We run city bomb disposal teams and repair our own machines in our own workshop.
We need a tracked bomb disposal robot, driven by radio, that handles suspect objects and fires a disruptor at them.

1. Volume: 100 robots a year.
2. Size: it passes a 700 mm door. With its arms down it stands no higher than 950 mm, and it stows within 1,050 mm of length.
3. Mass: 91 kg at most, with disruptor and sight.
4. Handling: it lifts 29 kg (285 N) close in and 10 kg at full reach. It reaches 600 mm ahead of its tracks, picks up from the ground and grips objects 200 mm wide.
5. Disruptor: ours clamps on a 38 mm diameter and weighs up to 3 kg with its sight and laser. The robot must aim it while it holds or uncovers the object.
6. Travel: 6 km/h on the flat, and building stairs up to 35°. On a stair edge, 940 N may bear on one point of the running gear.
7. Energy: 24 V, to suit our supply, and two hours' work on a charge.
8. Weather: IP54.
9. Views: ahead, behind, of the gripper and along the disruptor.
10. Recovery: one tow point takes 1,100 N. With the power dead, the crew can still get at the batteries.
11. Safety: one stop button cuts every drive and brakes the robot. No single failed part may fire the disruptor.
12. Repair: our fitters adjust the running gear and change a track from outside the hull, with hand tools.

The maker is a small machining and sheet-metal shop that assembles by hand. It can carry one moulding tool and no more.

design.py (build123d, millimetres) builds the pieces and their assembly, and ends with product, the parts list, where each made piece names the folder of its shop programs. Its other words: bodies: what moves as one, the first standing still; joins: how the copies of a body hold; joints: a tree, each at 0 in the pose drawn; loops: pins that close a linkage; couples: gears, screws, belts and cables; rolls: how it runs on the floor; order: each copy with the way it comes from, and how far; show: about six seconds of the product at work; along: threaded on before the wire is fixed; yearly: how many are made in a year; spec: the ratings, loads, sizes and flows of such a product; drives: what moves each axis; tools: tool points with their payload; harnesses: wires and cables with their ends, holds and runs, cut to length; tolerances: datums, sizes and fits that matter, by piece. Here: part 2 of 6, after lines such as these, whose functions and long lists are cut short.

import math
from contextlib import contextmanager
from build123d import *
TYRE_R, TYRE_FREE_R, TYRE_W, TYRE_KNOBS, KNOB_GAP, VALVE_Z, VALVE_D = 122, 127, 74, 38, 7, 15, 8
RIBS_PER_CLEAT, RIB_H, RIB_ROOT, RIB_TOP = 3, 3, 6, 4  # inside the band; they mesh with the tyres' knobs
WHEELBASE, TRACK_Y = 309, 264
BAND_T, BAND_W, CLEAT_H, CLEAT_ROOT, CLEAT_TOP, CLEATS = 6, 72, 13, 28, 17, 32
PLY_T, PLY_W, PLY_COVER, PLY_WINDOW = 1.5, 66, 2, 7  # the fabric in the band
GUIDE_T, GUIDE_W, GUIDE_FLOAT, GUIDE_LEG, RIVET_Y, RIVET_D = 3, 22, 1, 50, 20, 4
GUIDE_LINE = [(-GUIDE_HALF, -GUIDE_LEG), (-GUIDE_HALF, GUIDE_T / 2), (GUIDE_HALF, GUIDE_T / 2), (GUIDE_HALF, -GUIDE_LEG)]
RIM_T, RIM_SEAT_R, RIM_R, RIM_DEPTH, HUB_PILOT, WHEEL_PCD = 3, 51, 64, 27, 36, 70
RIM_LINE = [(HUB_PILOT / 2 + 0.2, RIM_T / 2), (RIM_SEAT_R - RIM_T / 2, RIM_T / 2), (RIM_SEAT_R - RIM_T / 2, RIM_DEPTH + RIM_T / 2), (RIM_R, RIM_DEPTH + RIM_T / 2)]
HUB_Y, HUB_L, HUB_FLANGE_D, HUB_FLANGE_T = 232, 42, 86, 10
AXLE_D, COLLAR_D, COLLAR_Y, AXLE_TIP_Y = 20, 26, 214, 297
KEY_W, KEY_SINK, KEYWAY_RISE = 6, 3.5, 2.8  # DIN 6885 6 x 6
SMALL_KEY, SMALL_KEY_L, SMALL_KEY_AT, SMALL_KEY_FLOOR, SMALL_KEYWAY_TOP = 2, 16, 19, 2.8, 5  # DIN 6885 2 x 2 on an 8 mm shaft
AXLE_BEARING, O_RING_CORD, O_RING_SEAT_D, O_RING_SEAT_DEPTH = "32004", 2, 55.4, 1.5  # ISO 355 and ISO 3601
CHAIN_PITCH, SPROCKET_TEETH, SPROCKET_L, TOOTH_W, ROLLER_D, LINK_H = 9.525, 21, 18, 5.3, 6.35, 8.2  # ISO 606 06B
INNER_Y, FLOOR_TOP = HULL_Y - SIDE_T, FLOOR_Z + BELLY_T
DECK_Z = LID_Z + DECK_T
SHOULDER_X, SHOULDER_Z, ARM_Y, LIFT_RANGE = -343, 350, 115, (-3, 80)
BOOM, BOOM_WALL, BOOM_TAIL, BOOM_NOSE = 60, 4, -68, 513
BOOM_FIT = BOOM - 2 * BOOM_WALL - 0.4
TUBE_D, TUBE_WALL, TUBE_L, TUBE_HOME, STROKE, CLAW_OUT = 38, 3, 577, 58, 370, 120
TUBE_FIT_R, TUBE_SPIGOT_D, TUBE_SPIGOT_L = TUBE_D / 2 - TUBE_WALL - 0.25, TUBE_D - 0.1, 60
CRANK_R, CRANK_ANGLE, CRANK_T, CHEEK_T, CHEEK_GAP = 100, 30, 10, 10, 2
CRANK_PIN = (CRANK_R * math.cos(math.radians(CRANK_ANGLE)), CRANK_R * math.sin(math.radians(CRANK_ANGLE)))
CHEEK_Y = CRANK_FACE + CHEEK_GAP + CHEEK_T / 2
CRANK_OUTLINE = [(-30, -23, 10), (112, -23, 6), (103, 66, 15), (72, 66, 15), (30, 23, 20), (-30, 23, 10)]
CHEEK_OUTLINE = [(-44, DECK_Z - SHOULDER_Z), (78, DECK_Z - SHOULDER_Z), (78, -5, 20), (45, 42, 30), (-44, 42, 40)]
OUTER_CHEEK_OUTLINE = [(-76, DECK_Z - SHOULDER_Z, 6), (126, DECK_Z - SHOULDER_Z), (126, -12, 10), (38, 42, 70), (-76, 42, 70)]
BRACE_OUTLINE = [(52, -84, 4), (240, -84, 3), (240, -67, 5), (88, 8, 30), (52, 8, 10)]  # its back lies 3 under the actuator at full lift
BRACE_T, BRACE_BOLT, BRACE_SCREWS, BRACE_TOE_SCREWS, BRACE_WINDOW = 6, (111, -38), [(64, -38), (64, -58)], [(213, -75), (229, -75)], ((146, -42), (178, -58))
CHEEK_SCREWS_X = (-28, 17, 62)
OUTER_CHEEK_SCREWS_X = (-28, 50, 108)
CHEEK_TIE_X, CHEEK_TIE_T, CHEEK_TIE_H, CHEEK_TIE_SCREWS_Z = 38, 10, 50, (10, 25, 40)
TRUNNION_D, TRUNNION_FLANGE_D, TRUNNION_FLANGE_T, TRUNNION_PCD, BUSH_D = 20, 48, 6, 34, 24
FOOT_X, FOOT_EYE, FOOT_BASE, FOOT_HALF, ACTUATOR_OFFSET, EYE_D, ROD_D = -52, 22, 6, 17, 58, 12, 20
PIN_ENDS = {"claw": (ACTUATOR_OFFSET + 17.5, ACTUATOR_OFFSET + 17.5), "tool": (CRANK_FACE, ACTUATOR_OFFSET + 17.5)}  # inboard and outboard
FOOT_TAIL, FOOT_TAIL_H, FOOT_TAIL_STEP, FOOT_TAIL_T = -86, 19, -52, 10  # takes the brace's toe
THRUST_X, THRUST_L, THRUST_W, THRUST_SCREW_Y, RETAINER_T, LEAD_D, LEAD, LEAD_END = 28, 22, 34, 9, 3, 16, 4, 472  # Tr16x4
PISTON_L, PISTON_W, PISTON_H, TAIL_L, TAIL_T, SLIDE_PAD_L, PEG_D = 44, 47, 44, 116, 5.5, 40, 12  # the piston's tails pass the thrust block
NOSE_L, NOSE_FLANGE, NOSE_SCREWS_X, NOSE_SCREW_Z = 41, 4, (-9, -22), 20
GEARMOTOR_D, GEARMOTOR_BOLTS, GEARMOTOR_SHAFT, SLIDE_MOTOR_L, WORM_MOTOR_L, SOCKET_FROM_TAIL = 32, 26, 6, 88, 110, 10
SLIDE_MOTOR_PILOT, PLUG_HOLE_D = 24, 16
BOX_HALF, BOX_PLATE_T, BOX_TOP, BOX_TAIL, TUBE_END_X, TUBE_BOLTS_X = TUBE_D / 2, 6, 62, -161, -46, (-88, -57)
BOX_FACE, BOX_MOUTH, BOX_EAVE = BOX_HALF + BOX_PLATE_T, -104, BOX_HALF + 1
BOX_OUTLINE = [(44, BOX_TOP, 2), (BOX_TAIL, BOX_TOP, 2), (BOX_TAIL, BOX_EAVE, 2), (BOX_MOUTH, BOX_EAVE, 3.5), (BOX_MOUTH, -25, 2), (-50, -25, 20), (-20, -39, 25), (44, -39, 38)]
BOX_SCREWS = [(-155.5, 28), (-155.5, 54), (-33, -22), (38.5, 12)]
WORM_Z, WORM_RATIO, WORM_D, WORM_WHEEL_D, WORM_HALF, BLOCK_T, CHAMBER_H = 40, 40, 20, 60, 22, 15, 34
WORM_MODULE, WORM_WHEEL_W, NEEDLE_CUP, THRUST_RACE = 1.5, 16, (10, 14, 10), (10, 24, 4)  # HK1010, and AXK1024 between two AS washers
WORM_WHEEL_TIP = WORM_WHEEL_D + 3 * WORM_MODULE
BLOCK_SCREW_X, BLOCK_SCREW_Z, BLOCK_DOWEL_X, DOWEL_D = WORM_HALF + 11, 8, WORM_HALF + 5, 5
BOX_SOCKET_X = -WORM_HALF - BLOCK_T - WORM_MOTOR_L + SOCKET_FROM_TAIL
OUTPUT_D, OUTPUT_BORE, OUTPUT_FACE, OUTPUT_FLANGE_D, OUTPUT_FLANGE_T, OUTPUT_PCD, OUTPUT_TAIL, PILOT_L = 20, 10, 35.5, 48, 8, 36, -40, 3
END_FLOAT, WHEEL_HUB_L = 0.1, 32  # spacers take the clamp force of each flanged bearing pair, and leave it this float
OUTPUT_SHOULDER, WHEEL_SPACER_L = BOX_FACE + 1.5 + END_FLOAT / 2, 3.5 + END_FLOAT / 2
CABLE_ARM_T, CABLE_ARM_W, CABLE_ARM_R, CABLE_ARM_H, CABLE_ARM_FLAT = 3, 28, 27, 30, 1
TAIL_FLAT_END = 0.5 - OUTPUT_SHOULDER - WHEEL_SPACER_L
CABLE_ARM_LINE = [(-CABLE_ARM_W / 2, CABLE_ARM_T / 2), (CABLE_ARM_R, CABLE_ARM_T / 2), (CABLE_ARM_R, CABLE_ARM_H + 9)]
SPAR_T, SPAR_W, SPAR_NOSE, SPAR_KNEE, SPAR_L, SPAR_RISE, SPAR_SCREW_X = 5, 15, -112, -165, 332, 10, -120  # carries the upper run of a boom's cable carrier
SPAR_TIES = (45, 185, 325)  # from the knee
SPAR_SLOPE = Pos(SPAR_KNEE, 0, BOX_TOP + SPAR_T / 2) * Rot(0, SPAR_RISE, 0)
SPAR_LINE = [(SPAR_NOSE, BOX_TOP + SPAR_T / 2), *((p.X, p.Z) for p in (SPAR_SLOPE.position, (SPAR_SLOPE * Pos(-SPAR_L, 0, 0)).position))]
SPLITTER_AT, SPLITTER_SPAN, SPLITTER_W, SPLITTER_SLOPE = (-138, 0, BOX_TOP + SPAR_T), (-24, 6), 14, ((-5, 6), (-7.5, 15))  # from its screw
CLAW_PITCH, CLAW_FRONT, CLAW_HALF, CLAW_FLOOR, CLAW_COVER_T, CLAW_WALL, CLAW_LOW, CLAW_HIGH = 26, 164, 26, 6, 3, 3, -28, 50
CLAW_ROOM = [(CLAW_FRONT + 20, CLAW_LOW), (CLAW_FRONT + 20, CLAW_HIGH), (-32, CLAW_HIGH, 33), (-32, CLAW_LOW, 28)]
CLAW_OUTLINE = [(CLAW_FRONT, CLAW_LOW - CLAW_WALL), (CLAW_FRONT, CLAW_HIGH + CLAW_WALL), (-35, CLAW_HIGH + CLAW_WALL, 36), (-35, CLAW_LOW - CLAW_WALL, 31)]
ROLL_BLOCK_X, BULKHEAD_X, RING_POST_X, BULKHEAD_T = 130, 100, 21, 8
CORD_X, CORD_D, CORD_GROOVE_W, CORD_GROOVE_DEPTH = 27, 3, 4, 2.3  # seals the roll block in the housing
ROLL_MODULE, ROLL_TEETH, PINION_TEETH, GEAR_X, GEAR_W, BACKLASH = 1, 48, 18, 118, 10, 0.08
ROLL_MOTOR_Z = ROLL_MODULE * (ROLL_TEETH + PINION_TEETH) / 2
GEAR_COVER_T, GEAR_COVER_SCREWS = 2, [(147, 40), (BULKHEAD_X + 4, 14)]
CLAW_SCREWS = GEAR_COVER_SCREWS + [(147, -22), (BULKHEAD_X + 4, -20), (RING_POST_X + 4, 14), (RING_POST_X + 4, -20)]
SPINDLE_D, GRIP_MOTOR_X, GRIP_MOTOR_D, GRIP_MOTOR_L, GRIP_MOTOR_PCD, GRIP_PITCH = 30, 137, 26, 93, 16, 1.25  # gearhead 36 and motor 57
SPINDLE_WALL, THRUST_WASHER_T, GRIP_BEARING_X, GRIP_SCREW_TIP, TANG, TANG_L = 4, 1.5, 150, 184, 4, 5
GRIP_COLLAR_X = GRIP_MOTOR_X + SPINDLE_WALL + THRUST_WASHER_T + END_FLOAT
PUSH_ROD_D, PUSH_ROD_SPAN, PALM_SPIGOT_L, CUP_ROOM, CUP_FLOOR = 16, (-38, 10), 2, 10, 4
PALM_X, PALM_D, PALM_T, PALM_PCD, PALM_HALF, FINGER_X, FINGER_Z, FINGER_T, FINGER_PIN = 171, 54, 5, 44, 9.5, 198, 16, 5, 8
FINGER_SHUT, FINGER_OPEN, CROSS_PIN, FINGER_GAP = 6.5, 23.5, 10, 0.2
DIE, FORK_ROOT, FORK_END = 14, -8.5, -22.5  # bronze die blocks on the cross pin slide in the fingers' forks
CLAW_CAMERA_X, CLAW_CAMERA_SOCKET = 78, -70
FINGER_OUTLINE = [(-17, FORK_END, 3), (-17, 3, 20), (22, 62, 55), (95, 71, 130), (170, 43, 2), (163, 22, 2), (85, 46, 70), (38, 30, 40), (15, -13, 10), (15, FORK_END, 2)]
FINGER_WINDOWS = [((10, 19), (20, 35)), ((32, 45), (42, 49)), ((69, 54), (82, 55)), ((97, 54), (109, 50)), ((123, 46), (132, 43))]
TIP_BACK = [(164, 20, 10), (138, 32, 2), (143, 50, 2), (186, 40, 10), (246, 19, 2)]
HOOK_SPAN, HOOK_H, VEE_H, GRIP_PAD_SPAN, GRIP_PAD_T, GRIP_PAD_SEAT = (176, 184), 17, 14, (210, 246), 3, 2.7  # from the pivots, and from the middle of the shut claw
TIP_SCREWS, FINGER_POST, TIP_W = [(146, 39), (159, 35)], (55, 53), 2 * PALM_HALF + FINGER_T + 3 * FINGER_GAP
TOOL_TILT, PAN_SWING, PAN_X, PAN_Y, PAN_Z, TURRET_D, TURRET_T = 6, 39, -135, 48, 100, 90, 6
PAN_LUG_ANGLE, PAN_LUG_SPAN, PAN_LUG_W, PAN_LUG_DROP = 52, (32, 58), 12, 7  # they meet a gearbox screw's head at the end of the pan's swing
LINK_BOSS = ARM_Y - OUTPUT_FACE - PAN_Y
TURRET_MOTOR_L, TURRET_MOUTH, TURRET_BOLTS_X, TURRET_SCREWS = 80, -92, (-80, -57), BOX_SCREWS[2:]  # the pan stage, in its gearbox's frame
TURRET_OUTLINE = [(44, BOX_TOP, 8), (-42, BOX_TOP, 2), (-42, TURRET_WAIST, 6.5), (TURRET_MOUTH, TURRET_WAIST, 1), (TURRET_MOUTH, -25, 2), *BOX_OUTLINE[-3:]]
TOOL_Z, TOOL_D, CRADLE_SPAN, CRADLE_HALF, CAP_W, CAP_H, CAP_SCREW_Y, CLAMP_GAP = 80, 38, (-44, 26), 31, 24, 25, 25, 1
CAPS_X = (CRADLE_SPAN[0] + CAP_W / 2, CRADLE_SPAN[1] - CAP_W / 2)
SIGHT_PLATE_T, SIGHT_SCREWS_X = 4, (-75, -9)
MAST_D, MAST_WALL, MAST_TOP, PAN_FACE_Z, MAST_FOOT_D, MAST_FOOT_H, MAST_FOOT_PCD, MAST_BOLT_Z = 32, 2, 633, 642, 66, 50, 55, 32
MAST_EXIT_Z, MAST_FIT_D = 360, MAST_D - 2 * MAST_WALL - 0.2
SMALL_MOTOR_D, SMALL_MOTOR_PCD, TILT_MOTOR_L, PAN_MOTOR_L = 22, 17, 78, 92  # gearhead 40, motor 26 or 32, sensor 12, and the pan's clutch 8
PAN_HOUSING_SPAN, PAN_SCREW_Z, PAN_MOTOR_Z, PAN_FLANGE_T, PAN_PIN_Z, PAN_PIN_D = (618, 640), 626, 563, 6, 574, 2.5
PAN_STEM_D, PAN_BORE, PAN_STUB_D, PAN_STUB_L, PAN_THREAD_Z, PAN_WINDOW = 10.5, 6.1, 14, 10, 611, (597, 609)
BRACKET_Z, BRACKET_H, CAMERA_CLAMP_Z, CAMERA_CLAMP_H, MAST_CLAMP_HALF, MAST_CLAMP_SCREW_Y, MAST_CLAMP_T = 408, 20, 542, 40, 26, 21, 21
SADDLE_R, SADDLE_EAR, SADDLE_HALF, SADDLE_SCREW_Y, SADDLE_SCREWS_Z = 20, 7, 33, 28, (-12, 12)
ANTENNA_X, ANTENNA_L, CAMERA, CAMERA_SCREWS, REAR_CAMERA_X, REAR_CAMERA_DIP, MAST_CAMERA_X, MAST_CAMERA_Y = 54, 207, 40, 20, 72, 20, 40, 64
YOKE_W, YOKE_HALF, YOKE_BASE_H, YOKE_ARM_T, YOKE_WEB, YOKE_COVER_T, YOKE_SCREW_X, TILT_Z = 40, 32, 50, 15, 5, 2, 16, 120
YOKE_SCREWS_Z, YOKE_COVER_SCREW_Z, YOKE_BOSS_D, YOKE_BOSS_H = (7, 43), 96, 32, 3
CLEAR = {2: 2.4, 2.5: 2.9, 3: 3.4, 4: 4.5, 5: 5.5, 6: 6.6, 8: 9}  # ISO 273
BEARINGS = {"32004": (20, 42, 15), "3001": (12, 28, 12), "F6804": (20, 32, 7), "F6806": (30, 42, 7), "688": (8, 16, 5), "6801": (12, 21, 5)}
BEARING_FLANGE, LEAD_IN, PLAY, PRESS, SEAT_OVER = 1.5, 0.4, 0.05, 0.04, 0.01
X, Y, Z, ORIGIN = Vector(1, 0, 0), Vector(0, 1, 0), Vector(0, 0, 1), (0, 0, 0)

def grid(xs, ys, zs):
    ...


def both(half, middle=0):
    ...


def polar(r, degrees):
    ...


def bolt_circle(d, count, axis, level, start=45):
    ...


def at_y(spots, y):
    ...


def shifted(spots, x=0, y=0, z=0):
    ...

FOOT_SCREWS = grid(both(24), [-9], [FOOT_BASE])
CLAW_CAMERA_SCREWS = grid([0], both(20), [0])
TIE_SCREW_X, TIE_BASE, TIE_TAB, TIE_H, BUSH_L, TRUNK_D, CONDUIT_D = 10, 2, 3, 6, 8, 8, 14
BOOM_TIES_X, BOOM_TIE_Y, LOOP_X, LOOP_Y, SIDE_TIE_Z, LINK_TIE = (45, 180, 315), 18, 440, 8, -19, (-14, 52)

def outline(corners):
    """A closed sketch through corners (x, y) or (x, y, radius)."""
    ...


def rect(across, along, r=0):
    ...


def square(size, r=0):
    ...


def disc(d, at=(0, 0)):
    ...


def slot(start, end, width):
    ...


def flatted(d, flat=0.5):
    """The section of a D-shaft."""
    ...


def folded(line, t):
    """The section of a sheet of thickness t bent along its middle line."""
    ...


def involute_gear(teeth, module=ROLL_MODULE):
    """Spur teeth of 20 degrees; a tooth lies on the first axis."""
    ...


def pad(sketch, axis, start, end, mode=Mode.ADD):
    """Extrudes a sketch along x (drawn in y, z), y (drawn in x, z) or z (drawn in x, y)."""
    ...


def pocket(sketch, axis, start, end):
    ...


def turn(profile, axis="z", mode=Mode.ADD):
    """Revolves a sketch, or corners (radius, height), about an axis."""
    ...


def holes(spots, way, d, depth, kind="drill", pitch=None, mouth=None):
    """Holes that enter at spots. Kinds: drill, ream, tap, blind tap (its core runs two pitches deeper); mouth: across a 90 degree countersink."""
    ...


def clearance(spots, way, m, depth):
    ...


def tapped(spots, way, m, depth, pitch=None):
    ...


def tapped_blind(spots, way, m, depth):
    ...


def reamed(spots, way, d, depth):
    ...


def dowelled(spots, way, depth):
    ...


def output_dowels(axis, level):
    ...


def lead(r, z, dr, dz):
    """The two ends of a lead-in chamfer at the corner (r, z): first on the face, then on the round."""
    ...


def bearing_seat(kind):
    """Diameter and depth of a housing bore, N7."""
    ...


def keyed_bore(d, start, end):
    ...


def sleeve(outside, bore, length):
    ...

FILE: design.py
def make_bearing_spacer():  # faced to set the bearings' end float
    return sleeve(COLLAR_D, AXLE_D + 0.2, COLLAR_Y - INNER_Y - 2 * BEARINGS[AXLE_BEARING][2])


def make_axle_spacer():
    with BuildPart() as spacer:
        add(sleeve(COLLAR_D + 4, AXLE_D + 0.2, SPROCKET_L))
        keyed_bore(AXLE_D + 0.2, 0, SPROCKET_L)
    return spacer.part


def make_hub():
    face, bore, boss = TRACK_Y - RIM_T - HUB_Y, AXLE_D / 2, HUB_PILOT / 2
    with BuildPart() as hub:
        turn([*lead(bore, 0, 1, 1)[::-1], (boss, 0), (boss, face - HUB_FLANGE_T), (HUB_FLANGE_D / 2, face - HUB_FLANGE_T), (HUB_FLANGE_D / 2, face),
              (boss, face), *lead(boss, HUB_L, -1, -1)[::-1], (bore, HUB_L)])
        keyed_bore(AXLE_D, 0, HUB_L)
        tapped(bolt_circle(WHEEL_PCD, 4, "z", face), -Z, 8, HUB_FLANGE_T)
    return hub.part


def make_rim_half():
    with BuildPart() as rim:
        turn(folded(RIM_LINE, RIM_T))
        clearance(bolt_circle(WHEEL_PCD, 4, "z", 0), Z, 8, RIM_T)
        holes([(RIM_SEAT_R, 0, VALVE_Z)], -X, VALVE_D + 2, RIM_T + 1)
    return rim.part


def on_track(step):
    """The place on the band's outer face, so many cleat pitches round; its z points out of the band."""
    r, run = TYRE_R + BAND_T, 2 * WHEELBASE
    lap, along = divmod(step * 2 / CLEATS, 1)
    along *= run + math.pi * r
    return Rot(0, 180 * lap, 0) * Pos(min(along, run) - WHEELBASE, 0, 0) * Rot(0, math.degrees(max(along - run, 0) / r), 0) * Pos(0, 0, r)


GUIDES = [on_track(k + 0.5) for k in range(1, CLEATS, 2)]


def track_loop(inside, t, width):
    """An endless band round the end wheels."""
    ends = (-WHEELBASE, 0), (WHEELBASE, 0)
    with BuildPart() as loop:
        pad(slot(*ends, 2 * (inside + t)), "y", *both(width / 2))
        pocket(slot(*ends, 2 * inside), "y", *both(width / 2))
    return loop.part


def make_track_ply():
    loop = track_loop(TYRE_R + PLY_COVER, PLY_T, PLY_W)
    with BuildPart() as windows:  # rubber lines the rivet holes, and keeps water out of the weave
        for y in both(RIVET_Y):
            pad(rect(both(PLY_WINDOW / 2), both(PLY_WINDOW / 2, y)), "z", -BAND_T, 0)
    with BuildPart() as ply:
        add(loop)
        with Locations(GUIDES):
            add(windows.part, mode=Mode.SUBTRACT)
    return ply.part


def make_track():
    band, ply = track_loop(TYRE_R, BAND_T, BAND_W), make_track_ply()
    with BuildPart() as nick:  # left by the blades that carry and centre the ply in the mould
        pad(rect(both(1, RIB_ROOT), (-BAND_T - 1, PLY_COVER + PLY_T / 3 - BAND_T)), "y", *both(BAND_W / 2))
    with BuildPart() as rib:
        pad(outline([(-RIB_ROOT / 2, 0.5 - BAND_T), (-RIB_TOP / 2, -BAND_T - RIB_H), (RIB_TOP / 2, -BAND_T - RIB_H), (RIB_ROOT / 2, 0.5 - BAND_T)]), "y", *both(BAND_W / 2))
    with BuildPart() as cleat:
        pad(outline([(-CLEAT_ROOT / 2, -2), (CLEAT_ROOT / 2, -2), (CLEAT_TOP / 2, CLEAT_H, 2), (-CLEAT_TOP / 2, CLEAT_H, 2)]), "y", *both(BAND_W / 2))
    with BuildPart() as track:
        add(band)
        with Locations([on_track(k) for k in range(CLEATS)]):
            add(cleat.part)
            add(nick.part, mode=Mode.SUBTRACT)
        with Locations([on_track(k / RIBS_PER_CLEAT) for k in range(RIBS_PER_CLEAT * CLEATS)]):
            add(rib.part)
        add(ply, mode=Mode.SUBTRACT)
        for guide in GUIDES:
            holes([guide.position + Y * y for y in both(RIVET_Y)], -guide.z_axis.direction, RIVET_D + 0.1, BAND_T)
    return track.part


def make_track_guide():
    with BuildPart() as guide:
        pad(folded(GUIDE_LINE, GUIDE_T), "x", *both(GUIDE_W / 2))
        pad(outline([(-GUIDE_W / 2, 10), (-GUIDE_W / 2, -GUIDE_LEG, 7), (GUIDE_W / 2, -GUIDE_LEG, 7), (GUIDE_W / 2, 10)]), "y", *both(TYRE_W), Mode.INTERSECT)
        pocket(slot((0, -14), (0, 11 - GUIDE_LEG), 9), "y", *both(TYRE_W))
        holes(grid([0], both(RIVET_Y), [0]), Z, RIVET_D + 0.1, GUIDE_T)
    return guide.part


# ---------------------------------------------------------------- Shoulders and telescopes
def cheek_plate(corners, screws_x):
    pad(outline(corners), "y", *both(CHEEK_T / 2))
    reamed([(0, -CHEEK_T / 2, 0)], Y, TRUNNION_D, CHEEK_T)
    tapped(bolt_circle(TRUNNION_PCD, 3, "y", -CHEEK_T / 2, 90), Y, 5, CHEEK_T)
    clearance(shifted(cheek_tie_screws(-CHEEK_T / 2), z=DECK_Z - SHOULDER_Z), Y, 5, CHEEK_T)
    tapped_blind(grid(screws_x, [0], [DECK_Z - SHOULDER_Z]), Z, 6, 17)


def make_cheek():
    with BuildPart() as cheek:
        cheek_plate(CHEEK_OUTLINE, CHEEK_SCREWS_X)
    return cheek.part


def make_outer_cheek():
    """Covers the boom's tail, and runs forward to its brace."""
    with BuildPart() as cheek:
        cheek_plate(OUTER_CHEEK_OUTLINE, OUTER_CHEEK_SCREWS_X)
        tapped(at_y([BRACE_BOLT], -CHEEK_T / 2), Y, 8, CHEEK_T)
        tapped(at_y(BRACE_SCREWS, -CHEEK_T / 2), Y, 5, CHEEK_T)
    return cheek.part


def make_shoulder_brace():
    """Runs down under the outer actuator, and ties its foot back to the cheek."""
    with BuildPart() as brace:
        pad(outline(BRACE_OUTLINE), "y", *both(BRACE_T / 2))
        pocket(slot(*BRACE_WINDOW, 12), "y", *both(BRACE_T / 2))
        clearance(at_y([BRACE_BOLT], -BRACE_T / 2), Y, 8, BRACE_T)
        clearance(at_y(BRACE_SCREWS, -BRACE_T / 2), Y, 5, BRACE_T)
        tapped(at_y(BRACE_TOE_SCREWS, -BRACE_T / 2), Y, 5, BRACE_T)
    return brace.part


def cheek_tie_screws(y):
    return grid([CHEEK_TIE_X], [y], CHEEK_TIE_SCREWS_Z)


def make_cheek_tie():
    half = CHEEK_Y - CHEEK_T / 2
    with BuildPart() as tie:
        pad(rect(both(CHEEK_TIE_T / 2, CHEEK_TIE_X), (0, CHEEK_TIE_H)), "y", *both(half))
        for hand in (-1, 1):
            tapped_blind(cheek_tie_screws(hand * half), Y * -hand, 5, 12)
    return tie.part


def make_trunnion():
    r, tip = (TRUNNION_D - PLAY) / 2, 0.5 - CHEEK_T - CHEEK_GAP - CRANK_T
    with BuildPart() as trunnion:
        turn([(0, tip), *lead(r, tip, -1, 1), (r, 0), (TRUNNION_FLANGE_D / 2, 0), *lead(TRUNNION_FLANGE_D / 2, TRUNNION_FLANGE_T, -2, -2)[::-1], (0, TRUNNION_FLANGE_T)])
        clearance(bolt_circle(TRUNNION_PCD, 3, "z", TRUNNION_FLANGE_T, 90), -Z, 5, TRUNNION_FLANGE_T)
    return trunnion.part


def make_shoulder_bush():
    bore, seat, flange = (TRUNNION_D + PLAY) / 2, BUSH_D / 2 + PRESS, CHEEK_GAP - 0.4
    with BuildPart() as bush:
        turn([(bore, 1 - CRANK_T), *lead(seat, 1 - CRANK_T, -1, 1), (seat, 0), (16, 0), (16, flange), *lead(bore, flange, 1, -1)])
    return bush.part


def make_crank():
    with BuildPart() as crank:
        pad(outline(CRANK_OUTLINE), "y", *both(CRANK_T / 2))
        reamed([(0, -CRANK_T / 2, 0)], Y, BUSH_D, CRANK_T)
        reamed(at_y([CRANK_PIN], -CRANK_T / 2), Y, EYE_D, CRANK_T)
    return crank.part


def crank_pin(arm):
    """Runs through both cranks and carries an actuator's eye on each overhang."""
    length = sum(PIN_ENDS[arm])
    with BuildPart() as pin:
        pad(disc(EYE_D - 2 * PLAY), "z", 0, length)
        tapped_blind([ORIGIN], Z, 6, 12)
        tapped_blind([(0, 0, length)], -Z, 6, 12)
    return pin.part


def make_claw_crank_pin():
    return crank_pin("claw")


def make_tool_crank_pin():
    return crank_pin("tool")


def actuator_foot(tail=0):
    """An outer foot has a tail toward -tail * x."""
    with BuildPart() as foot:
        pad(rect(both(32), both(FOOT_HALF), 4), "z", 0, FOOT_BASE)
        if tail:
            root = [(FOOT_TAIL, 0, 0), (-32, 0, 6.5), (-32, -8, 0), (0, -8, 0), (0, FOOT_HALF, 0), (-36, FOOT_HALF, 10), (FOOT_TAIL_STEP + 4, FOOT_TAIL_T, 10), (FOOT_TAIL, FOOT_TAIL_T, 0)]
            pad(outline([(tail * x, y, r) for x, y, r in root]), "z", 0, FOOT_BASE)
            pad(rect(sorted((tail * FOOT_TAIL, tail * FOOT_TAIL_STEP)), (0, FOOT_TAIL_T)), "z", 0, FOOT_TAIL_H)
            clearance([(tail * (SHOULDER_X + x - FOOT_X), FOOT_TAIL_T, SHOULDER_Z + z - DECK_Z) for x, z in BRACE_TOE_SCREWS], -Y, 5, FOOT_TAIL_T)
        for y in (-FOOT_HALF, 8):
            pad(outline([(-12, 0), (12, 0), (12, FOOT_EYE + 12, 12), (-12, FOOT_EYE + 12, 12)]), "y", y, y + 9)
        reamed([(0, FOOT_HALF, FOOT_EYE)], -Y, EYE_D, 9)
        tapped([(0, -FOOT_HALF, FOOT_EYE)], Y, 10, 9)
        clearance(FOOT_SCREWS, -Z, 6, FOOT_BASE)
    return foot.part


def make_actuator_foot():
    return actuator_foot()


def make_right_brace_foot():
    return actuator_foot(-1)


def make_left_brace_foot():
    return actuator_foot(1)


def box_boom(outer):  # drawn tube, EN 754
    with BuildPart() as boom:
        pad(square(BOOM, 2), "x", BOOM_TAIL, BOOM_NOSE)
        pocket(square(BOOM - 2 * BOOM_WALL), "x", BOOM_TAIL, BOOM_NOSE)
        for hand in (-1, 1):
            clearance(grid([BOOM_NOSE + x for x in NOSE_SCREWS_X], [hand * BOOM / 2], both(NOSE_SCREW_Z)), Y * -hand, 4, BOOM_WALL)
        clearance(grid([THRUST_X + THRUST_L / 2], both(THRUST_SCREW_Y), [-BOOM / 2]), Z, 5, BOOM_WALL)
        tapped(shifted(grid(BOOM_TIES_X, [outer * BOOM_TIE_Y], [BOOM / 2]) + [(LOOP_X, -outer * LOOP_Y, BOOM / 2)], TIE_SCREW_X), -Z, 4, BOOM_WALL)
        tapped([(LOOP_X + TIE_SCREW_X, outer * BOOM / 2, SIDE_TIE_Z)], Y * -outer, 4, BOOM_WALL)
        holes([(THRUST_X - SLIDE_MOTOR_L + SOCKET_FROM_TAIL, 0, BOOM / 2)], -Z, PLUG_HOLE_D, BOOM_WALL)
    return boom.part


def make_claw_boom():
    return box_boom(-1)


def make_tool_boom():
    return box_boom(1)


def gearmotor_bolts(x):
    return grid([x], both(GEARMOTOR_BOLTS / 2), both(GEARMOTOR_BOLTS / 2))


def make_thrust_block():
    with BuildPart() as block:
        pad(rect(both(THRUST_W / 2), (BOOM_WALL - BOOM / 2, PISTON_H / 2), 2), "x", 0, THRUST_L)
        holes([(THRUST_L, 0, 0)], -X, SLIDE_MOTOR_PILOT, THRUST_L, "ream")
        reamed([(THRUST_L, 0, 0)], -X, *bearing_seat("3001"))
        clearance(gearmotor_bolts(THRUST_L), -X, 3, THRUST_L)
        tapped_blind(grid([THRUST_L / 2], both(THRUST_SCREW_Y), [BOOM_WALL - BOOM / 2]), Z, 5, 10)
    return block.part


def make_bearing_retainer():
    with BuildPart() as retainer:
        pad(rect(both(THRUST_W / 2), both(19), 3), "x", 0, RETAINER_T)
        holes([ORIGIN], X, 24, RETAINER_T)
        clearance(gearmotor_bolts(0), X, 3, RETAINER_T)
    return retainer.part


def make_piston():
    """Its tails carry the slide pads 162 behind the nose guide at full stroke."""
    inside = PISTON_W / 2 - TAIL_T
    with BuildPart() as piston:
        pad(rect((-TAIL_L, PISTON_L), both(PISTON_W / 2), 1), "z", *both(PISTON_H / 2))
        pocket(rect((-TAIL_L - 10, 6), both(inside), 8.5), "z", *both(PISTON_H / 2))
        reamed([(PISTON_L, 0, 0)], -X, TUBE_D + 0.1, PISTON_L)
        for hand in (-1, 1):
            clearance([(PISTON_L / 2, 0, hand * PISTON_H / 2)], Z * -hand, 5, 4)
            holes([(SLIDE_PAD_L / 2 - TAIL_L, hand * PISTON_W / 2, 0)], Y * -hand, PEG_D, TAIL_T, "ream")
    return piston.part


def make_slide_pad():  # finished, like the nose guide, to the measured bore of its welded boom
    inside, outside = PISTON_W / 2 - TAIL_T, PISTON_W / 2
    with BuildPart() as shoe:
        pad(rect(both(SLIDE_PAD_L / 2), both(BOOM_FIT / 2), 2), "y", inside, BOOM_FIT / 2)
        pocket(rect(both(SLIDE_PAD_L), both(PISTON_H / 2 + PLAY / 2)), "y", inside, outside)
        pad(disc(PEG_D + 2 * PRESS), "y", inside, outside)
    return shoe.part


def make_nose_guide():
    half = BOOM / 2 - BOOM_WALL - PLAY
    with BuildPart() as guide:
        pad(rect(both(half), both(BOOM_FIT / 2), 2), "x", -NOSE_L, 0)
        pad(square(BOOM, 2), "x", 0, NOSE_FLANGE)
        reamed([(-NOSE_L, 0, 0)], X, TUBE_D + 0.2, NOSE_L + NOSE_FLANGE)
        for hand in (-1, 1):
            tapped_blind(grid(NOSE_SCREWS_X, [hand * half], both(NOSE_SCREW_Z)), Y * -hand, 4, 10)
    return guide.part


def tube_spigot():
    """The tube's end is turned to slide into the gearbox: radius and distance from that end."""
    r = TUBE_SPIGOT_D / 2
    return [(r - 0.8, 0), (r, -2), (r, -TUBE_SPIGOT_L), (TUBE_D / 2, -TUBE_SPIGOT_L - 1)]


def make_slide_tube():
    bore = TUBE_D / 2 - TUBE_WALL
    with BuildPart() as tube:
        turn([(bore, 0), (TUBE_D / 2, 0), *[(r, TUBE_L + x) for r, x in reversed(tube_spigot())], (bore, TUBE_L)], "x")
        clearance([(PISTON_L / 2, 0, TUBE_D / 2)], -Z, 5, TUBE_D)
        holes([(TUBE_L + x - TUBE_END_X, TUBE_D / 2, 0) for x in TUBE_BOLTS_X], -Y, 8.4, TUBE_D)
    return tube.part


def make_tube_plug():
    r = TUBE_FIT_R
    with BuildPart() as plug:
        turn([(0, -54), *lead(r, -54, -2, 2), (r, 0), (0, 0)], "x")
        tapped([(x - TUBE_END_X, r, 0) for x in TUBE_BOLTS_X], -Y, 8, 2 * r)
    return plug.part

# ---------------------------------------------------------------- Worm gearbox
def gearbox_plate(corners, screws, bolts_x, seat):
    pad(outline(corners), "y", 0, BOX_PLATE_T)
    reamed([ORIGIN], Y, seat, BOX_PLATE_T)
    clearance(at_y(screws, 0) + grid(both(BLOCK_SCREW_X), [0], both(BLOCK_SCREW_Z, WORM_Z)), Y, 4, BOX_PLATE_T)
    holes(grid(bolts_x, [0], [0]), Y, 8.4, BOX_PLATE_T)
    dowelled(grid(both(BLOCK_DOWEL_X), [0], [WORM_Z]), Y, BOX_PLATE_T)  # set the centre distance, and line up both plates


def make_gearbox_plate():
    with BuildPart() as plate:
        gearbox_plate(BOX_OUTLINE, BOX_SCREWS, TUBE_BOLTS_X, BEARINGS["F6804"][1])  # H7, so that the outer ring finds its place
        holes([(BOX_SOCKET_X, 0, WORM_Z)], Y, PLUG_HOLE_D, BOX_PLATE_T)
    return plate.part


def gearbox_frame(corners, screws, mouth):
    socket = [(BOX_TAIL, BOX_EAVE, 0), (mouth, BOX_EAVE, 10), (mouth + 3, BOX_HALF, 0), (TUBE_END_X + 5, BOX_HALF, 4.5)]
    pad(outline(corners), "y", *both(BOX_HALF))
    pocket(rect((-151, 41), both(CHAMBER_H / 2, WORM_Z), 4.5), "y", *both(BOX_HALF))
    pocket(disc(WORM_WHEEL_TIP + 3.5), "y", *both(BOX_HALF))
    pocket(outline(socket + [(x, -z, r) for x, z, r in reversed(socket)]), "y", *both(BOX_HALF))
    for hand in (-1, 1):
        tapped_blind(at_y(screws, hand * BOX_HALF), Y * -hand, 4, 8)


def make_gearbox_frame():
    with BuildPart() as frame:
        gearbox_frame(BOX_OUTLINE, BOX_SCREWS, BOX_MOUTH)
        tapped(grid((SPLITTER_AT[0], SPAR_SCREW_X), [0], [BOX_TOP]), -Z, 4, BOX_TOP - WORM_Z - CHAMBER_H / 2)
    return frame.part


def make_worm_block():
    with BuildPart() as block:
        pad(rect(both(BOX_HALF), both(CHAMBER_H / 2 - PLAY)), "x", 0, BLOCK_T)
        pocket(rect(both(WORM_WHEEL_W / 2 + 1.5), both(3, -CHAMBER_H / 2), 2.5), "x", 0, 3)  # clears the wheel's teeth
        reamed([ORIGIN], X, NEEDLE_CUP[1], BLOCK_T)
        clearance(gearmotor_bolts(0), X, 3, BLOCK_T)
        for hand in (-1, 1):
            tapped_blind(grid([BLOCK_SCREW_X - WORM_HALF], [hand * BOX_HALF], both(BLOCK_SCREW_Z)), Y * -hand, 4, 8)
            dowelled([(BLOCK_DOWEL_X - WORM_HALF, hand * BOX_HALF, 0)], Y * -hand, 10)
    return block.part


def make_output_shaft():
    r, bore, back, tip = OUTPUT_D / 2, OUTPUT_BORE / 2, OUTPUT_FACE - OUTPUT_FLANGE_T, OUTPUT_FACE + PILOT_L
    with BuildPart() as shaft:
        turn([(bore, OUTPUT_TAIL), *lead(r, OUTPUT_TAIL, -2, 2), (r, OUTPUT_SHOULDER), (r + 1.5, OUTPUT_SHOULDER), (r + 1.5, back),
              (OUTPUT_FLANGE_D / 2, back), (OUTPUT_FLANGE_D / 2, OUTPUT_FACE), (r - PLAY / 2, OUTPUT_FACE), *lead(r - PLAY / 2, tip, -1, -1)[::-1], (bore, tip)])
        tapped(bolt_circle(OUTPUT_PCD, 4, "z", OUTPUT_FACE), -Z, 5, OUTPUT_FLANGE_T)
        dowelled(output_dowels("z", OUTPUT_FACE), -Z, OUTPUT_FLANGE_T)
        pocket(rect(both(KEY_W / 2), both(WHEEL_HUB_L / 2), KEY_W / 2), "x", r - KEY_SINK, r)
        pocket(rect(both(r), (OUTPUT_TAIL, TAIL_FLAT_END)), "x", r - CABLE_ARM_FLAT, r)  # turns the cable arm
    return shaft.part


def make_wheel_spacer():  # faced in pairs to the measured hub and housing, sealant included
    return sleeve(OUTPUT_D + 3.8, OUTPUT_D + 0.1, WHEEL_SPACER_L)


def make_cable_arm():
    """Turns with a hollow shaft and holds its cable square to it, so that the loop outside bends and nothing twists in the bore."""
    half, top = CABLE_ARM_W / 2, CABLE_ARM_LINE[-1][1]
    with BuildPart() as arm:
        pad(folded(CABLE_ARM_LINE, CABLE_ARM_T), "y", -half, half)
        pad(slot((0, 0), (2 * CABLE_ARM_R, 0), CABLE_ARM_W), "z", 0, top, Mode.INTERSECT)
        pad(slot((0, -half), (0, top - half), CABLE_ARM_W), "x", -half, 2 * CABLE_ARM_R, Mode.INTERSECT)
        pocket(flatted(OUTPUT_D + 0.2, CABLE_ARM_FLAT).rotate(Axis.Z, 90), "z", 0, CABLE_ARM_T)
        holes([(CABLE_ARM_R + CABLE_ARM_T / 2, 0, CABLE_ARM_H)], -X, OUTPUT_BORE, CABLE_ARM_T)
    return arm.part


def make_carrier_spar():
    """A flat bar that reaches aft from a wrist gearbox and keeps the conduit's upper run straight and low; the ties pass through its holes."""
    with BuildPart() as spar:
        pad(folded(SPAR_LINE, SPAR_T), "y", *both(SPAR_W / 2))
        clearance([tuple((SPAR_SLOPE * Pos(-reach, 0, SPAR_T / 2)).position) for reach in SPAR_TIES], -Z.rotate(Axis.Y, SPAR_RISE), 4, SPAR_T)
        clearance(grid((SPLITTER_AT[0], SPAR_SCREW_X), [0], [BOX_TOP + SPAR_T]), -Z, 4, SPAR_T)
    return spar.part


# ---------------------------------------------------------------- Claw
def make_claw_housing():
    outside = -CLAW_HALF - CLAW_FLOOR
    with BuildPart() as housing:
        pad(outline(CLAW_OUTLINE), "y", outside, CLAW_HALF)
        pocket(outline(CLAW_ROOM), "y", *both(CLAW_HALF))
        reamed([(0, outside, 0)], Y, OUTPUT_D, CLAW_FLOOR)
        clearance(bolt_circle(OUTPUT_PCD, 4, "y", outside), Y, 5, CLAW_FLOOR)
        dowelled(output_dowels("y", outside), Y, CLAW_FLOOR)
        clearance(at_y(CLAW_SCREWS, outside), Y, 4, CLAW_FLOOR)
        tapped(shifted(CLAW_CAMERA_SCREWS, x=CLAW_CAMERA_X, z=CLAW_LOW - CLAW_WALL), Z, 3, CLAW_WALL)
        holes([(CLAW_CAMERA_X + CLAW_CAMERA_SOCKET, 0, CLAW_LOW - CLAW_WALL)], Z, 14, CLAW_WALL)
    return housing.part


def make_claw_cover():
    with BuildPart() as cover:
        pad(outline(CLAW_OUTLINE), "y", 0, CLAW_COVER_T)
        clearance(at_y(CLAW_SCREWS, 0), Y, 4, CLAW_COVER_T)
        pocket(rect((112, 130), (16, 44), 4), "y", 0, CLAW_COVER_T)  # for greasing the roll gears
    return cover.part


def make_gear_cover():
    with BuildPart() as cover:
        pad(rect((96, CLAW_FRONT - 4), (8, CLAW_HIGH + CLAW_WALL), 3), "y", 0, GEAR_COVER_T)
        clearance(at_y(GEAR_COVER_SCREWS, 0), Y, 4, GEAR_COVER_T)
    return cover.part


def bulkhead_screws(start, end):
    for hand in (-1, 1):
        tapped_blind([(x - start, hand * CLAW_HALF, z) for x, z in CLAW_SCREWS if start < x < end], Y * -hand, 4, 9)


def make_roll_block():
    back = BEARING_FLANGE + END_FLOAT / 2
    front = CLAW_FRONT - ROLL_BLOCK_X - back
    with BuildPart() as block:
        pad(rect(both(CLAW_HALF), (CLAW_LOW + 0.1, CLAW_HIGH - 0.1)), "x", back, front)
        reamed([(front, 0, 0)], -X, BEARINGS["F6806"][1], front - back)  # H7
        for z in (CLAW_LOW + 0.1, CLAW_HIGH - 0.1):
            pocket(rect(both(CORD_GROOVE_W / 2, CORD_X), both(CORD_GROOVE_DEPTH, z)), "y", *both(CLAW_HALF))
        bulkhead_screws(ROLL_BLOCK_X, CLAW_FRONT)
    return block.part


def make_motor_bulkhead():
    with BuildPart() as bulkhead:
        pad(rect(both(CLAW_HALF), (CLAW_LOW + 0.1, CLAW_HIGH - 0.1)), "x", 0, BULKHEAD_T)
        holes([ORIGIN], X, GRIP_MOTOR_D + 2, BULKHEAD_T)
        reamed([(0, 0, ROLL_MOTOR_Z)], X, 16, BULKHEAD_T)
        clearance(shifted(bolt_circle(GEARMOTOR_BOLTS, 4, "x", 0), z=ROLL_MOTOR_Z), X, 3, BULKHEAD_T)
        bulkhead_screws(BULKHEAD_X, BULKHEAD_X + BULKHEAD_T)
    return bulkhead.part


def make_slip_ring_post():
    with BuildPart() as post:
        pad(rect(both(CLAW_HALF), (CLAW_LOW + 0.1, 19), 2), "x", 0, BULKHEAD_T)
        holes([ORIGIN], X, 12.7, BULKHEAD_T)
        tapped(grid([0], both(10), [0]), X, 3, BULKHEAD_T)
        bulkhead_screws(RING_POST_X, RING_POST_X + BULKHEAD_T)
    return post.part


def make_spindle():
    r, tail, room, bore, wall = (SPINDLE_D + SEAT_OVER) / 2, GEAR_X - 2, GRIP_MOTOR_D / 2 + 0.1, THRUST_RACE[1] / 2, GRIP_MOTOR_X + SPINDLE_WALL
    with BuildPart() as spindle:
        turn([(room, tail), *lead(r, tail, -1, 1), (r, CLAW_FRONT), (r + 1.5, CLAW_FRONT), (r + 1.5, CLAW_FRONT + 1), (PALM_D / 2, CLAW_FRONT + 1), (PALM_D / 2, PALM_X),
              *lead(bore, PALM_X, 1, -1), (bore, wall), (4.5, wall), (4.5, GRIP_MOTOR_X + 2), (5.5, GRIP_MOTOR_X + 2), (5.5, GRIP_MOTOR_X), (room, GRIP_MOTOR_X)], "x")
        tapped(bolt_circle(PALM_PCD, 4, "x", PALM_X), -X, 4, PALM_X - CLAW_FRONT - 1)
        holes(bolt_circle(GRIP_MOTOR_PCD, 4, "x", wall), -X, CLEAR[3], SPINDLE_WALL, mouth=2.24 * 3)  # ISO 10642
    return spindle.part


def make_spindle_spacer():  # takes the force that presses the roll gear home, and is faced to set the end float
    return sleeve(SPINDLE_D + 3.8, SPINDLE_D + 0.1, CLAW_FRONT - ROLL_BLOCK_X - 2 * BEARINGS["F6806"][2])


def make_grip_screw():
    """Its collar pulls on a needle bearing as the claw shuts, and floats on the motor's tang, which gives it torque only."""
    collar, journal, shoulder = THRUST_RACE[1] / 2 - 0.25, THRUST_RACE[0] / 2, GRIP_BEARING_X + THRUST_RACE[2]
    with BuildPart() as screw:
        turn([(0, GRIP_COLLAR_X), (collar, GRIP_COLLAR_X), (collar, GRIP_BEARING_X), (journal, GRIP_BEARING_X), (journal, shoulder), (4, shoulder + 1),
              *lead(4, GRIP_SCREW_TIP, -2, -2)[::-1], (0, GRIP_SCREW_TIP)], "x")
        pocket(slot((0, -4), (0, 4), TANG + PLAY), "x", GRIP_COLLAR_X, GRIP_COLLAR_X + TANG_L + 0.5)
    return screw.part


def make_thrust_sleeve():  # hands the grip's thrust to the palm, and is faced to set the screw's end float
    return sleeve(THRUST_RACE[1] - 2 * PLAY, PUSH_ROD_D + 0.4, PALM_X - PALM_SPIGOT_L - GRIP_BEARING_X - THRUST_RACE[2])


def make_roll_gear():
    with BuildPart() as gear:
        pad(involute_gear(ROLL_TEETH), "z", 0, GEAR_W)
        pad(disc(SPINDLE_D + 3.5), "z", GEAR_W, ROLL_BLOCK_X - GEAR_X)
        pocket(disc(SPINDLE_D - 1.5 * PRESS), "z", 0, ROLL_BLOCK_X - GEAR_X)
    return gear.part


def make_roll_pinion():
    with BuildPart() as pinion:
        pad(involute_gear(PINION_TEETH), "z", 0, GEAR_W)
        pad(disc(15), "z", -8, 0)
        pocket(disc(8), "z", -8, GEAR_W)
        pocket(rect((0, SMALL_KEYWAY_TOP), both(SMALL_KEY / 2)), "z", -8, GEAR_W)
        tapped([(-7.5, 0, -4)], X, 3, 4.5)
    return pinion.part


def make_rotor_cup():
    """Carries the slip ring's rotor round with the grip motor."""
    seat, bore, back = (GRIP_MOTOR_D - 0.1) / 2, 7.9 / 2, -CUP_ROOM - CUP_FLOOR
    with BuildPart() as cup:
        turn([(bore, back), (15, back), (15, 8), *lead(seat, 8, 1, -1), (seat, 0), (11.5, 0), (11.5, -CUP_ROOM), (bore, -CUP_ROOM)])
    return cup.part


def grip_travel(degrees):
    return FINGER_Z * math.tan(math.radians(degrees))


def make_palm():
    pivot, half = FINGER_X - PALM_X, PALM_HALF
    with BuildPart() as palm:
        pad(disc(PALM_D), "x", 0, PALM_T)
        pad(disc(THRUST_RACE[1] - PLAY), "x", -PALM_SPIGOT_L, 0)
        pad(rect(both(half), both(FINGER_Z + 8.5), 2), "x", PALM_T, pivot + 14)
        reamed([(pivot + 14, 0, 0)], -X, PUSH_ROD_D, pivot + 14 + PALM_SPIGOT_L)
        reamed(grid([pivot], [half], both(FINGER_Z)), -Y, FINGER_PIN, 2 * half)
        pocket(slot((pivot - grip_travel(FINGER_SHUT) - 0.5, 0), (pivot + grip_travel(FINGER_OPEN), 0), CROSS_PIN + 0.2), "y", *both(half))
        clearance(bolt_circle(PALM_PCD, 4, "x", PALM_T), -X, 4, PALM_T)
    return palm.part


def make_push_rod():
    r, (tail, nose) = (PUSH_ROD_D - PLAY) / 2, PUSH_ROD_SPAN
    with BuildPart() as rod:
        turn([(0, tail), *lead(r, tail, -1, 1), *lead(r, nose, -1, -1)[::-1], (0, nose)], "x")
        tapped_blind([(tail, 0, 0)], X, 8, 27)
        holes([(0, r, 0)], -Y, CROSS_PIN, 2 * r, "ream")
    return rod.part


def make_die_block():
    with BuildPart() as block:
        pad(square(DIE - PLAY, 2), "y", 0, FINGER_T)
        holes([ORIGIN], Y, CROSS_PIN, FINGER_T, "ream")
    return block.part


def make_finger_plate():
    with BuildPart() as finger:
        pad(outline(FINGER_OUTLINE), "y", 0, FINGER_T)
        for ends in FINGER_WINDOWS:
            pocket(slot(*ends, 9), "y", 0, FINGER_T)
        pocket(rect(both(DIE / 2), (-2 * FINGER_Z, FORK_ROOT), 2.5), "y", 0, FINGER_T)
        reamed([ORIGIN], Y, FINGER_PIN, FINGER_T)
        clearance(at_y([*TIP_SCREWS, FINGER_POST], 0), Y, 4, FINGER_T)
    return finger.part


def on_jaw(x, height, r=0):
    """The corner of a finger that lies x ahead of the pivots, so far from the middle of the shut claw."""
    spot = Vector(x, height - FINGER_Z).rotate(Axis.Z, FINGER_SHUT)
    return (spot.X, spot.Y, r)


def make_finger_tip():
    """From the point inward: the pad's seat, a vee for pipes, and a hook whose ledge is square to the pull of a handle."""
    jaw = [on_jaw(GRIP_PAD_SPAN[1], GRIP_PAD_SEAT), on_jaw(GRIP_PAD_SPAN[0], GRIP_PAD_SEAT), on_jaw((GRIP_PAD_SPAN[0] + HOOK_SPAN[1]) / 2, VEE_H, 6.5),
           on_jaw(HOOK_SPAN[1], 0.5, 1), on_jaw(HOOK_SPAN[0], 0.5, 1), on_jaw(HOOK_SPAN[0], HOOK_H, 4.5)]
    with BuildPart() as tip:
        pad(outline(TIP_BACK + jaw), "y", 0, TIP_W)
        tapped(at_y(TIP_SCREWS, 0), Y, 4, TIP_W)
    return tip.part


def make_grip_pad():
    with BuildPart() as rubber:
        pad(rect(GRIP_PAD_SPAN, both(12), 1), "z", -GRIP_PAD_T, 0)
    return rubber.part


def make_finger_post():
    with BuildPart() as post:
        pad(disc(8), "z", 0, TIP_W)
        tapped([ORIGIN], Z, 4, TIP_W)
    return post.part


def make_finger_spacer():
    return sleeve(12, FINGER_PIN + 0.2, FINGER_T)


# ---------------------------------------------------------------- Tool carrier
def make_carrier_link():
    tip, low, high = PAN_X - TUBE_END_X, *both(TUBE_SPIGOT_D / 2, PAN_Z)
    with BuildPart() as link:
        pad(outline([(-26, -26, 26), (26, -26, 26), (26, 56, 50), (-22, high, 36), (tip, high, 3), (tip, low, 3), (-19, low, 9), (-26, 30, 60)]), "y", *both(BOX_HALF - PLAY))
        pad(disc(OUTPUT_FLANGE_D), "y", 0, LINK_BOSS)
        pocket(slot((5, 42), (2, 56), 18), "y", *both(BOX_HALF))
        holes([(0, LINK_BOSS, 0)], -Y, 14, LINK_BOSS + BOX_HALF)
        reamed([(0, LINK_BOSS, 0)], -Y, OUTPUT_D, PILOT_L + 1)
        holes(bolt_circle(OUTPUT_PCD, 4, "y", PLAY - BOX_HALF), Y, 10, BOX_HALF - PLAY + LINK_BOSS - 32)
        clearance(bolt_circle(OUTPUT_PCD, 4, "y", LINK_BOSS), -Y, 5, 32)
        dowelled(output_dowels("y", LINK_BOSS), -Y, 9)
        tapped([(PAN_X - x, 0, high) for x in TURRET_BOLTS_X], -Z, 8, TUBE_D)
        tapped_blind([(LINK_TIE[0], PLAY - BOX_HALF, LINK_TIE[1] + TIE_SCREW_X)], Y, 4, 7)
    return link.part


def make_turret_plate():
    with BuildPart() as plate:
        gearbox_plate(TURRET_OUTLINE, TURRET_SCREWS, TURRET_BOLTS_X, bearing_seat("F6804")[0])  # N7, as the lower bearing hangs in it
    return plate.part


def make_turret_frame():
    """Houses only worm and wheel: a worm block closes it, and the sealed motor stands free ahead."""
    with BuildPart() as frame:
        gearbox_frame(TURRET_OUTLINE, TURRET_SCREWS, TURRET_MOUTH)
    return frame.part


def make_turret_disc():
    with BuildPart() as turret:
        pad(disc(TURRET_D), "z", 0, TURRET_T)
        for hand in (-1, 1):
            pad(Rot(0, 0, hand * PAN_LUG_ANGLE) * rect(PAN_LUG_SPAN, both(PAN_LUG_W / 2), 2), "z", -PAN_LUG_DROP, TURRET_T)
        reamed([ORIGIN], Z, OUTPUT_D, TURRET_T)
        clearance(bolt_circle(OUTPUT_PCD, 4, "z", 0), Z, 5, TURRET_T)
        dowelled(output_dowels("z", 0), Z, TURRET_T)
    return turret.part


def make_cradle():
    half = [(22, TURRET_T, 0), (22, 44, 12), (CRADLE_HALF, 56, 6), (CRADLE_HALF, TOOL_Z - CLAMP_GAP, 0)]
    with BuildPart() as cradle:
        pad(outline(half + [(-y, z, r) for y, z, r in reversed(half)]), "x", *CRADLE_SPAN)
        pocket(disc(TOOL_D, (0, TOOL_Z)), "x", *CRADLE_SPAN)
        pocket(slot((0, 22), (0, 46), 13), "x", -8, CRADLE_SPAN[1])  # cable way
        holes([(0, 0, TURRET_T)], Z, 12, 16)
        dowelled(output_dowels("z", TURRET_T), Z, 7)
        holes(bolt_circle(OUTPUT_PCD, 4, "z", TOOL_Z), -Z, 9.5, TOOL_Z - 42)
        clearance(bolt_circle(OUTPUT_PCD, 4, "z", TURRET_T), Z, 5, 42 - TURRET_T)
        tapped_blind(grid(CAPS_X, both(CAP_SCREW_Y), [TOOL_Z - CLAMP_GAP]), -Z, 6, 12)
        tapped_blind(grid([CRADLE_SPAN[0]], both(12), [14]), X, 4, 11)
    return cradle.part


def make_tool_clamp():
    with BuildPart() as cap:
        pad(rect(both(CRADLE_HALF), (CLAMP_GAP, CAP_H), 1), "x", *both(CAP_W / 2))
        pocket(disc(TOOL_D), "x", *both(CAP_W / 2))
        clearance(grid([0], both(CAP_SCREW_Y), [CAP_H]), -Z, 6, CAP_H - CLAMP_GAP)
    return cap.part


def make_sight_plate():
    with BuildPart() as plate:
        pad(outline([(-105, -19, 4), (-55, -19, 10), (-45, -33, 4), (28, -33, 4), (28, 33, 4), (-45, 33, 4), (-55, 19, 10), (-105, 19, 4)]), "z", 0, SIGHT_PLATE_T)
        clearance(grid(CAPS_X, both(CAP_SCREW_Y), [0]), Z, 6, SIGHT_PLATE_T)
        clearance(grid(SIGHT_SCREWS_X, [0], [0]), Z, 5, SIGHT_PLATE_T)
    return plate.part


# ---------------------------------------------------------------- Mast and camera head
def make_mast_foot():
    bore = MAST_D / 2 + PLAY
    with BuildPart() as foot:
        turn([(bore, 0), (MAST_FOOT_D / 2, 0), (MAST_FOOT_D / 2, 6), (22, 6), *lead(22, MAST_FOOT_H, -2, -2)[::-1], *lead(bore, MAST_FOOT_H, 2, -2)])
        clearance(bolt_circle(MAST_FOOT_PCD, 4, "z", 0), Z, 5, 6)
        clearance([(22, 0, MAST_BOLT_Z)], -X, 6, 8)
        tapped([(-22, 0, MAST_BOLT_Z)], X, 6, 8)
    return foot.part


def make_mast():
    length = MAST_TOP - DECK_Z
    with BuildPart() as mast:
        pad(disc(MAST_D), "z", 0, length)
        pocket(disc(MAST_D - 2 * MAST_WALL), "z", 0, length)
        holes([(MAST_D / 2, 0, MAST_BOLT_Z)], -X, 6.1, MAST_D)
        clearance([(0, MAST_D / 2, PAN_SCREW_Z - DECK_Z)], -Y, 4, MAST_D)
        clearance([(0, MAST_D / 2, PAN_MOTOR_Z + PAN_FLANGE_T / 2 - DECK_Z)], -Y, 3, MAST_D)
        holes([(-MAST_D / 2, 0, MAST_EXIT_Z - DECK_Z)], X, 16, 8)  # cable way
    return mast.part


def make_pan_housing():
    (low, high), (_, outside, width), spigot = PAN_HOUSING_SPAN, BEARINGS["6801"], MAST_FIT_D / 2
    seat = outside / 2  # H7
    with BuildPart() as housing:
        turn([*lead(seat, low, 1, 1)[::-1], *lead(spigot, low, -1, 1), (spigot, MAST_TOP), (MAST_D / 2, MAST_TOP), *lead(MAST_D / 2, high, -1, -1)[::-1], *lead(seat, high, 1, -1),
              (seat, high - width), (seat - 1.5, high - width), (seat - 1.5, low + width + END_FLOAT), (seat, low + width + END_FLOAT)])
        for hand in (-1, 1):
            tapped([(0, hand * spigot, PAN_SCREW_Z)], Y * -hand, 4, 5.5)
    return housing.part


def make_pan_spindle():
    """The head's wires come down its bore and out of its window, and coil round its stem."""
    bore, stem, seat, stub = PAN_BORE / 2, PAN_STEM_D / 2, BEARINGS["6801"][0] / 2, PAN_STUB_D / 2
    foot, collar, top = PAN_PIN_Z - 4, PAN_HOUSING_SPAN[1], PAN_FACE_Z + PAN_STUB_L
    with BuildPart() as spindle:
        turn([(bore, foot), *lead(stem, foot, -1, 1), (stem, PAN_THREAD_Z - 1), (seat, PAN_THREAD_Z), (seat, collar), (seat + 1.4, collar), (seat + 1.4, collar + 0.5), (13, collar + 0.5),
              (13, PAN_FACE_Z), (stub, PAN_FACE_Z), *lead(stub, top, -1, -1)[::-1], (bore, top)])
        pocket(rect(both(stub), (PAN_FACE_Z + 1, top)), "x", stub - 0.5, stub)
        pocket(rect(both(2.5), PAN_WINDOW, 2.5), "x", 0, stem)
        holes([(0, stem, PAN_PIN_Z)], -Y, PAN_PIN_D, PAN_STEM_D, "ream")
    return spindle.part


def make_pan_spacer():
    bore, _, width = BEARINGS["6801"]
    return sleeve(bore + 2.8, bore + 0.1, PAN_HOUSING_SPAN[1] - PAN_HOUSING_SPAN[0] - 2 * width)


def make_pan_motor_flange():
    r = MAST_FIT_D / 2
    with BuildPart() as flange:
        pad(disc(MAST_FIT_D), "z", 0, PAN_FLANGE_T)
        pocket(slot((1 - r, 0), (-2 * r, 0), 7), "z", 0, PAN_FLANGE_T)  # cable way
        holes([ORIGIN], Z, 11, PAN_FLANGE_T, "ream")
        clearance(bolt_circle(SMALL_MOTOR_PCD, 4, "z", 0), Z, 2, PAN_FLANGE_T)
        for hand in (-1, 1):
            tapped([(0, hand * r, PAN_FLANGE_T / 2)], Y * -hand, 3, 9)
    return flange.part


def mast_clamp_half(height, nose, threaded):
    """Half of a split clamp on the mast, with the corners of what it carries on its +x side."""
    corner = [] if nose and nose[-1][1] == MAST_CLAMP_HALF else [(MAST_CLAMP_T, MAST_CLAMP_HALF, 1)]
    pad(outline([(CLAMP_GAP, -MAST_CLAMP_HALF), (MAST_CLAMP_T, -MAST_CLAMP_HALF, 1), *nose, *corner, (CLAMP_GAP, MAST_CLAMP_HALF)]), "z", *both(height / 2))
    pocket(disc(MAST_D), "z", *both(height / 2))
    spots = grid([CLAMP_GAP], both(MAST_CLAMP_SCREW_Y), [0])
    if threaded:
        tapped_blind(spots, X, 4, 11)
    else:
        clearance(spots, X, 4, MAST_CLAMP_T - CLAMP_GAP)


def make_antenna_bracket():
    with BuildPart() as bracket:
        mast_clamp_half(BRACKET_H, [(MAST_CLAMP_T, -12, 5), (ANTENNA_X + 12, -12, 12), (ANTENNA_X + 12, 12, 12), (MAST_CLAMP_T, 12, 5)], False)
        tapped([(ANTENNA_X, 0, BRACKET_H / 2)], -Z, 16, BRACKET_H, 1.5)
    return bracket.part


def rear_camera_screws(y):
    return [(REAR_CAMERA_X + x, y, z) for x, z in (polar(r, -REAR_CAMERA_DIP) for r in both(CAMERA_SCREWS / 2))]


def make_rear_camera_bracket():
    with BuildPart() as bracket:
        mast_clamp_half(BRACKET_H, [(MAST_CLAMP_T, 5.5, 8), (40, CAMERA / 2, 8), (REAR_CAMERA_X + 18, CAMERA / 2, 1), (REAR_CAMERA_X + 18, MAST_CLAMP_HALF, 1)], True)
        clearance(rear_camera_screws(MAST_CLAMP_HALF), -Y, 4, 6)
    return bracket.part


def saddle_screws(x):
    return grid([x], both(SADDLE_SCREW_Y), SADDLE_SCREWS_Z)


def make_mast_camera_bracket():
    """Holds the camera so far aside that mast and clamp lie outside its 90 degrees of view."""
    face, end, half = MAST_CAMERA_Y - CAMERA / 2, MAST_CAMERA_X + 16, CAMERA_CLAMP_H / 2
    with BuildPart() as bracket:
        pad(outline([(CLAMP_GAP, -SADDLE_HALF), (MAST_CLAMP_T, -SADDLE_HALF, 6), (MAST_CLAMP_T, face - 6, 4.5), (end, face - 6, 1), (end, face, 1), (MAST_CAMERA_X - CAMERA / 2, face, 1),
                     (CLAMP_GAP, SADDLE_HALF)]), "z", -half, half)
        pocket(disc(MAST_D), "z", -half, half)
        tapped_blind(saddle_screws(CLAMP_GAP), X, 4, 11)
        clearance(grid(both(CAMERA_SCREWS / 2, MAST_CAMERA_X), [face], [0]), -Y, 4, 6)
    return bracket.part


def make_mast_clamp():
    ear = [(CLAMP_GAP, -SADDLE_HALF, 0), (SADDLE_EAR, -SADDLE_HALF, 1), (SADDLE_EAR, 1 - SADDLE_R, 4.5), (SADDLE_R, -12, 14)]
    with BuildPart() as clamp:
        pad(outline(ear + [(x, -y, r) for x, y, r in reversed(ear)]), "z", *both(CAMERA_CLAMP_H / 2))
        pocket(disc(MAST_D), "z", *both(CAMERA_CLAMP_H / 2))
        clearance(saddle_screws(CLAMP_GAP), X, 4, SADDLE_EAR - CLAMP_GAP)
    return clamp.part


def yoke_outline(top=TILT_Z + YOKE_W / 2, r=YOKE_W / 2):
    return outline([(-YOKE_W / 2, 0, 2), (YOKE_W / 2, 0, 2), (YOKE_W / 2, top, r), (-YOKE_W / 2, top, r)])


def make_yoke_base():
    with BuildPart() as base:
        pad(yoke_outline(YOKE_BASE_H, 7), "y", *both(YOKE_HALF))
        pocket(rect(both(12.5), (PAN_STUB_L, YOKE_BASE_H - 6), 9), "y", *both(YOKE_HALF))
        reamed([ORIGIN], Z, PAN_STUB_D, PAN_STUB_L + 2)
        tapped([(YOKE_W / 2, 0, 5)], -X, 4, 14)
        for hand in (-1, 1):
            tapped_blind(grid(both(YOKE_SCREW_X), [hand * YOKE_HALF], YOKE_SCREWS_Z), Y * -hand, 3, 9)
    return base.part


def yoke_arm():
    pad(yoke_outline(), "y", 0, YOKE_ARM_T)
    pocket(slot((0, 19), (0, TILT_Z + 2), 25), "y", YOKE_WEB, YOKE_ARM_T)
    reamed([(0, YOKE_WEB, TILT_Z)], -Y, *bearing_seat("688"))
    clearance(grid(both(YOKE_SCREW_X), [YOKE_ARM_T], YOKE_SCREWS_Z), -Y, 3, YOKE_ARM_T)
    holes(grid(both(YOKE_SCREW_X), [YOKE_ARM_T], YOKE_SCREWS_Z[1:]), -Y, 6, 4)
    tapped(grid(both(YOKE_SCREW_X), [YOKE_ARM_T], [YOKE_COVER_SCREW_Z]), -Y, 3, YOKE_ARM_T)
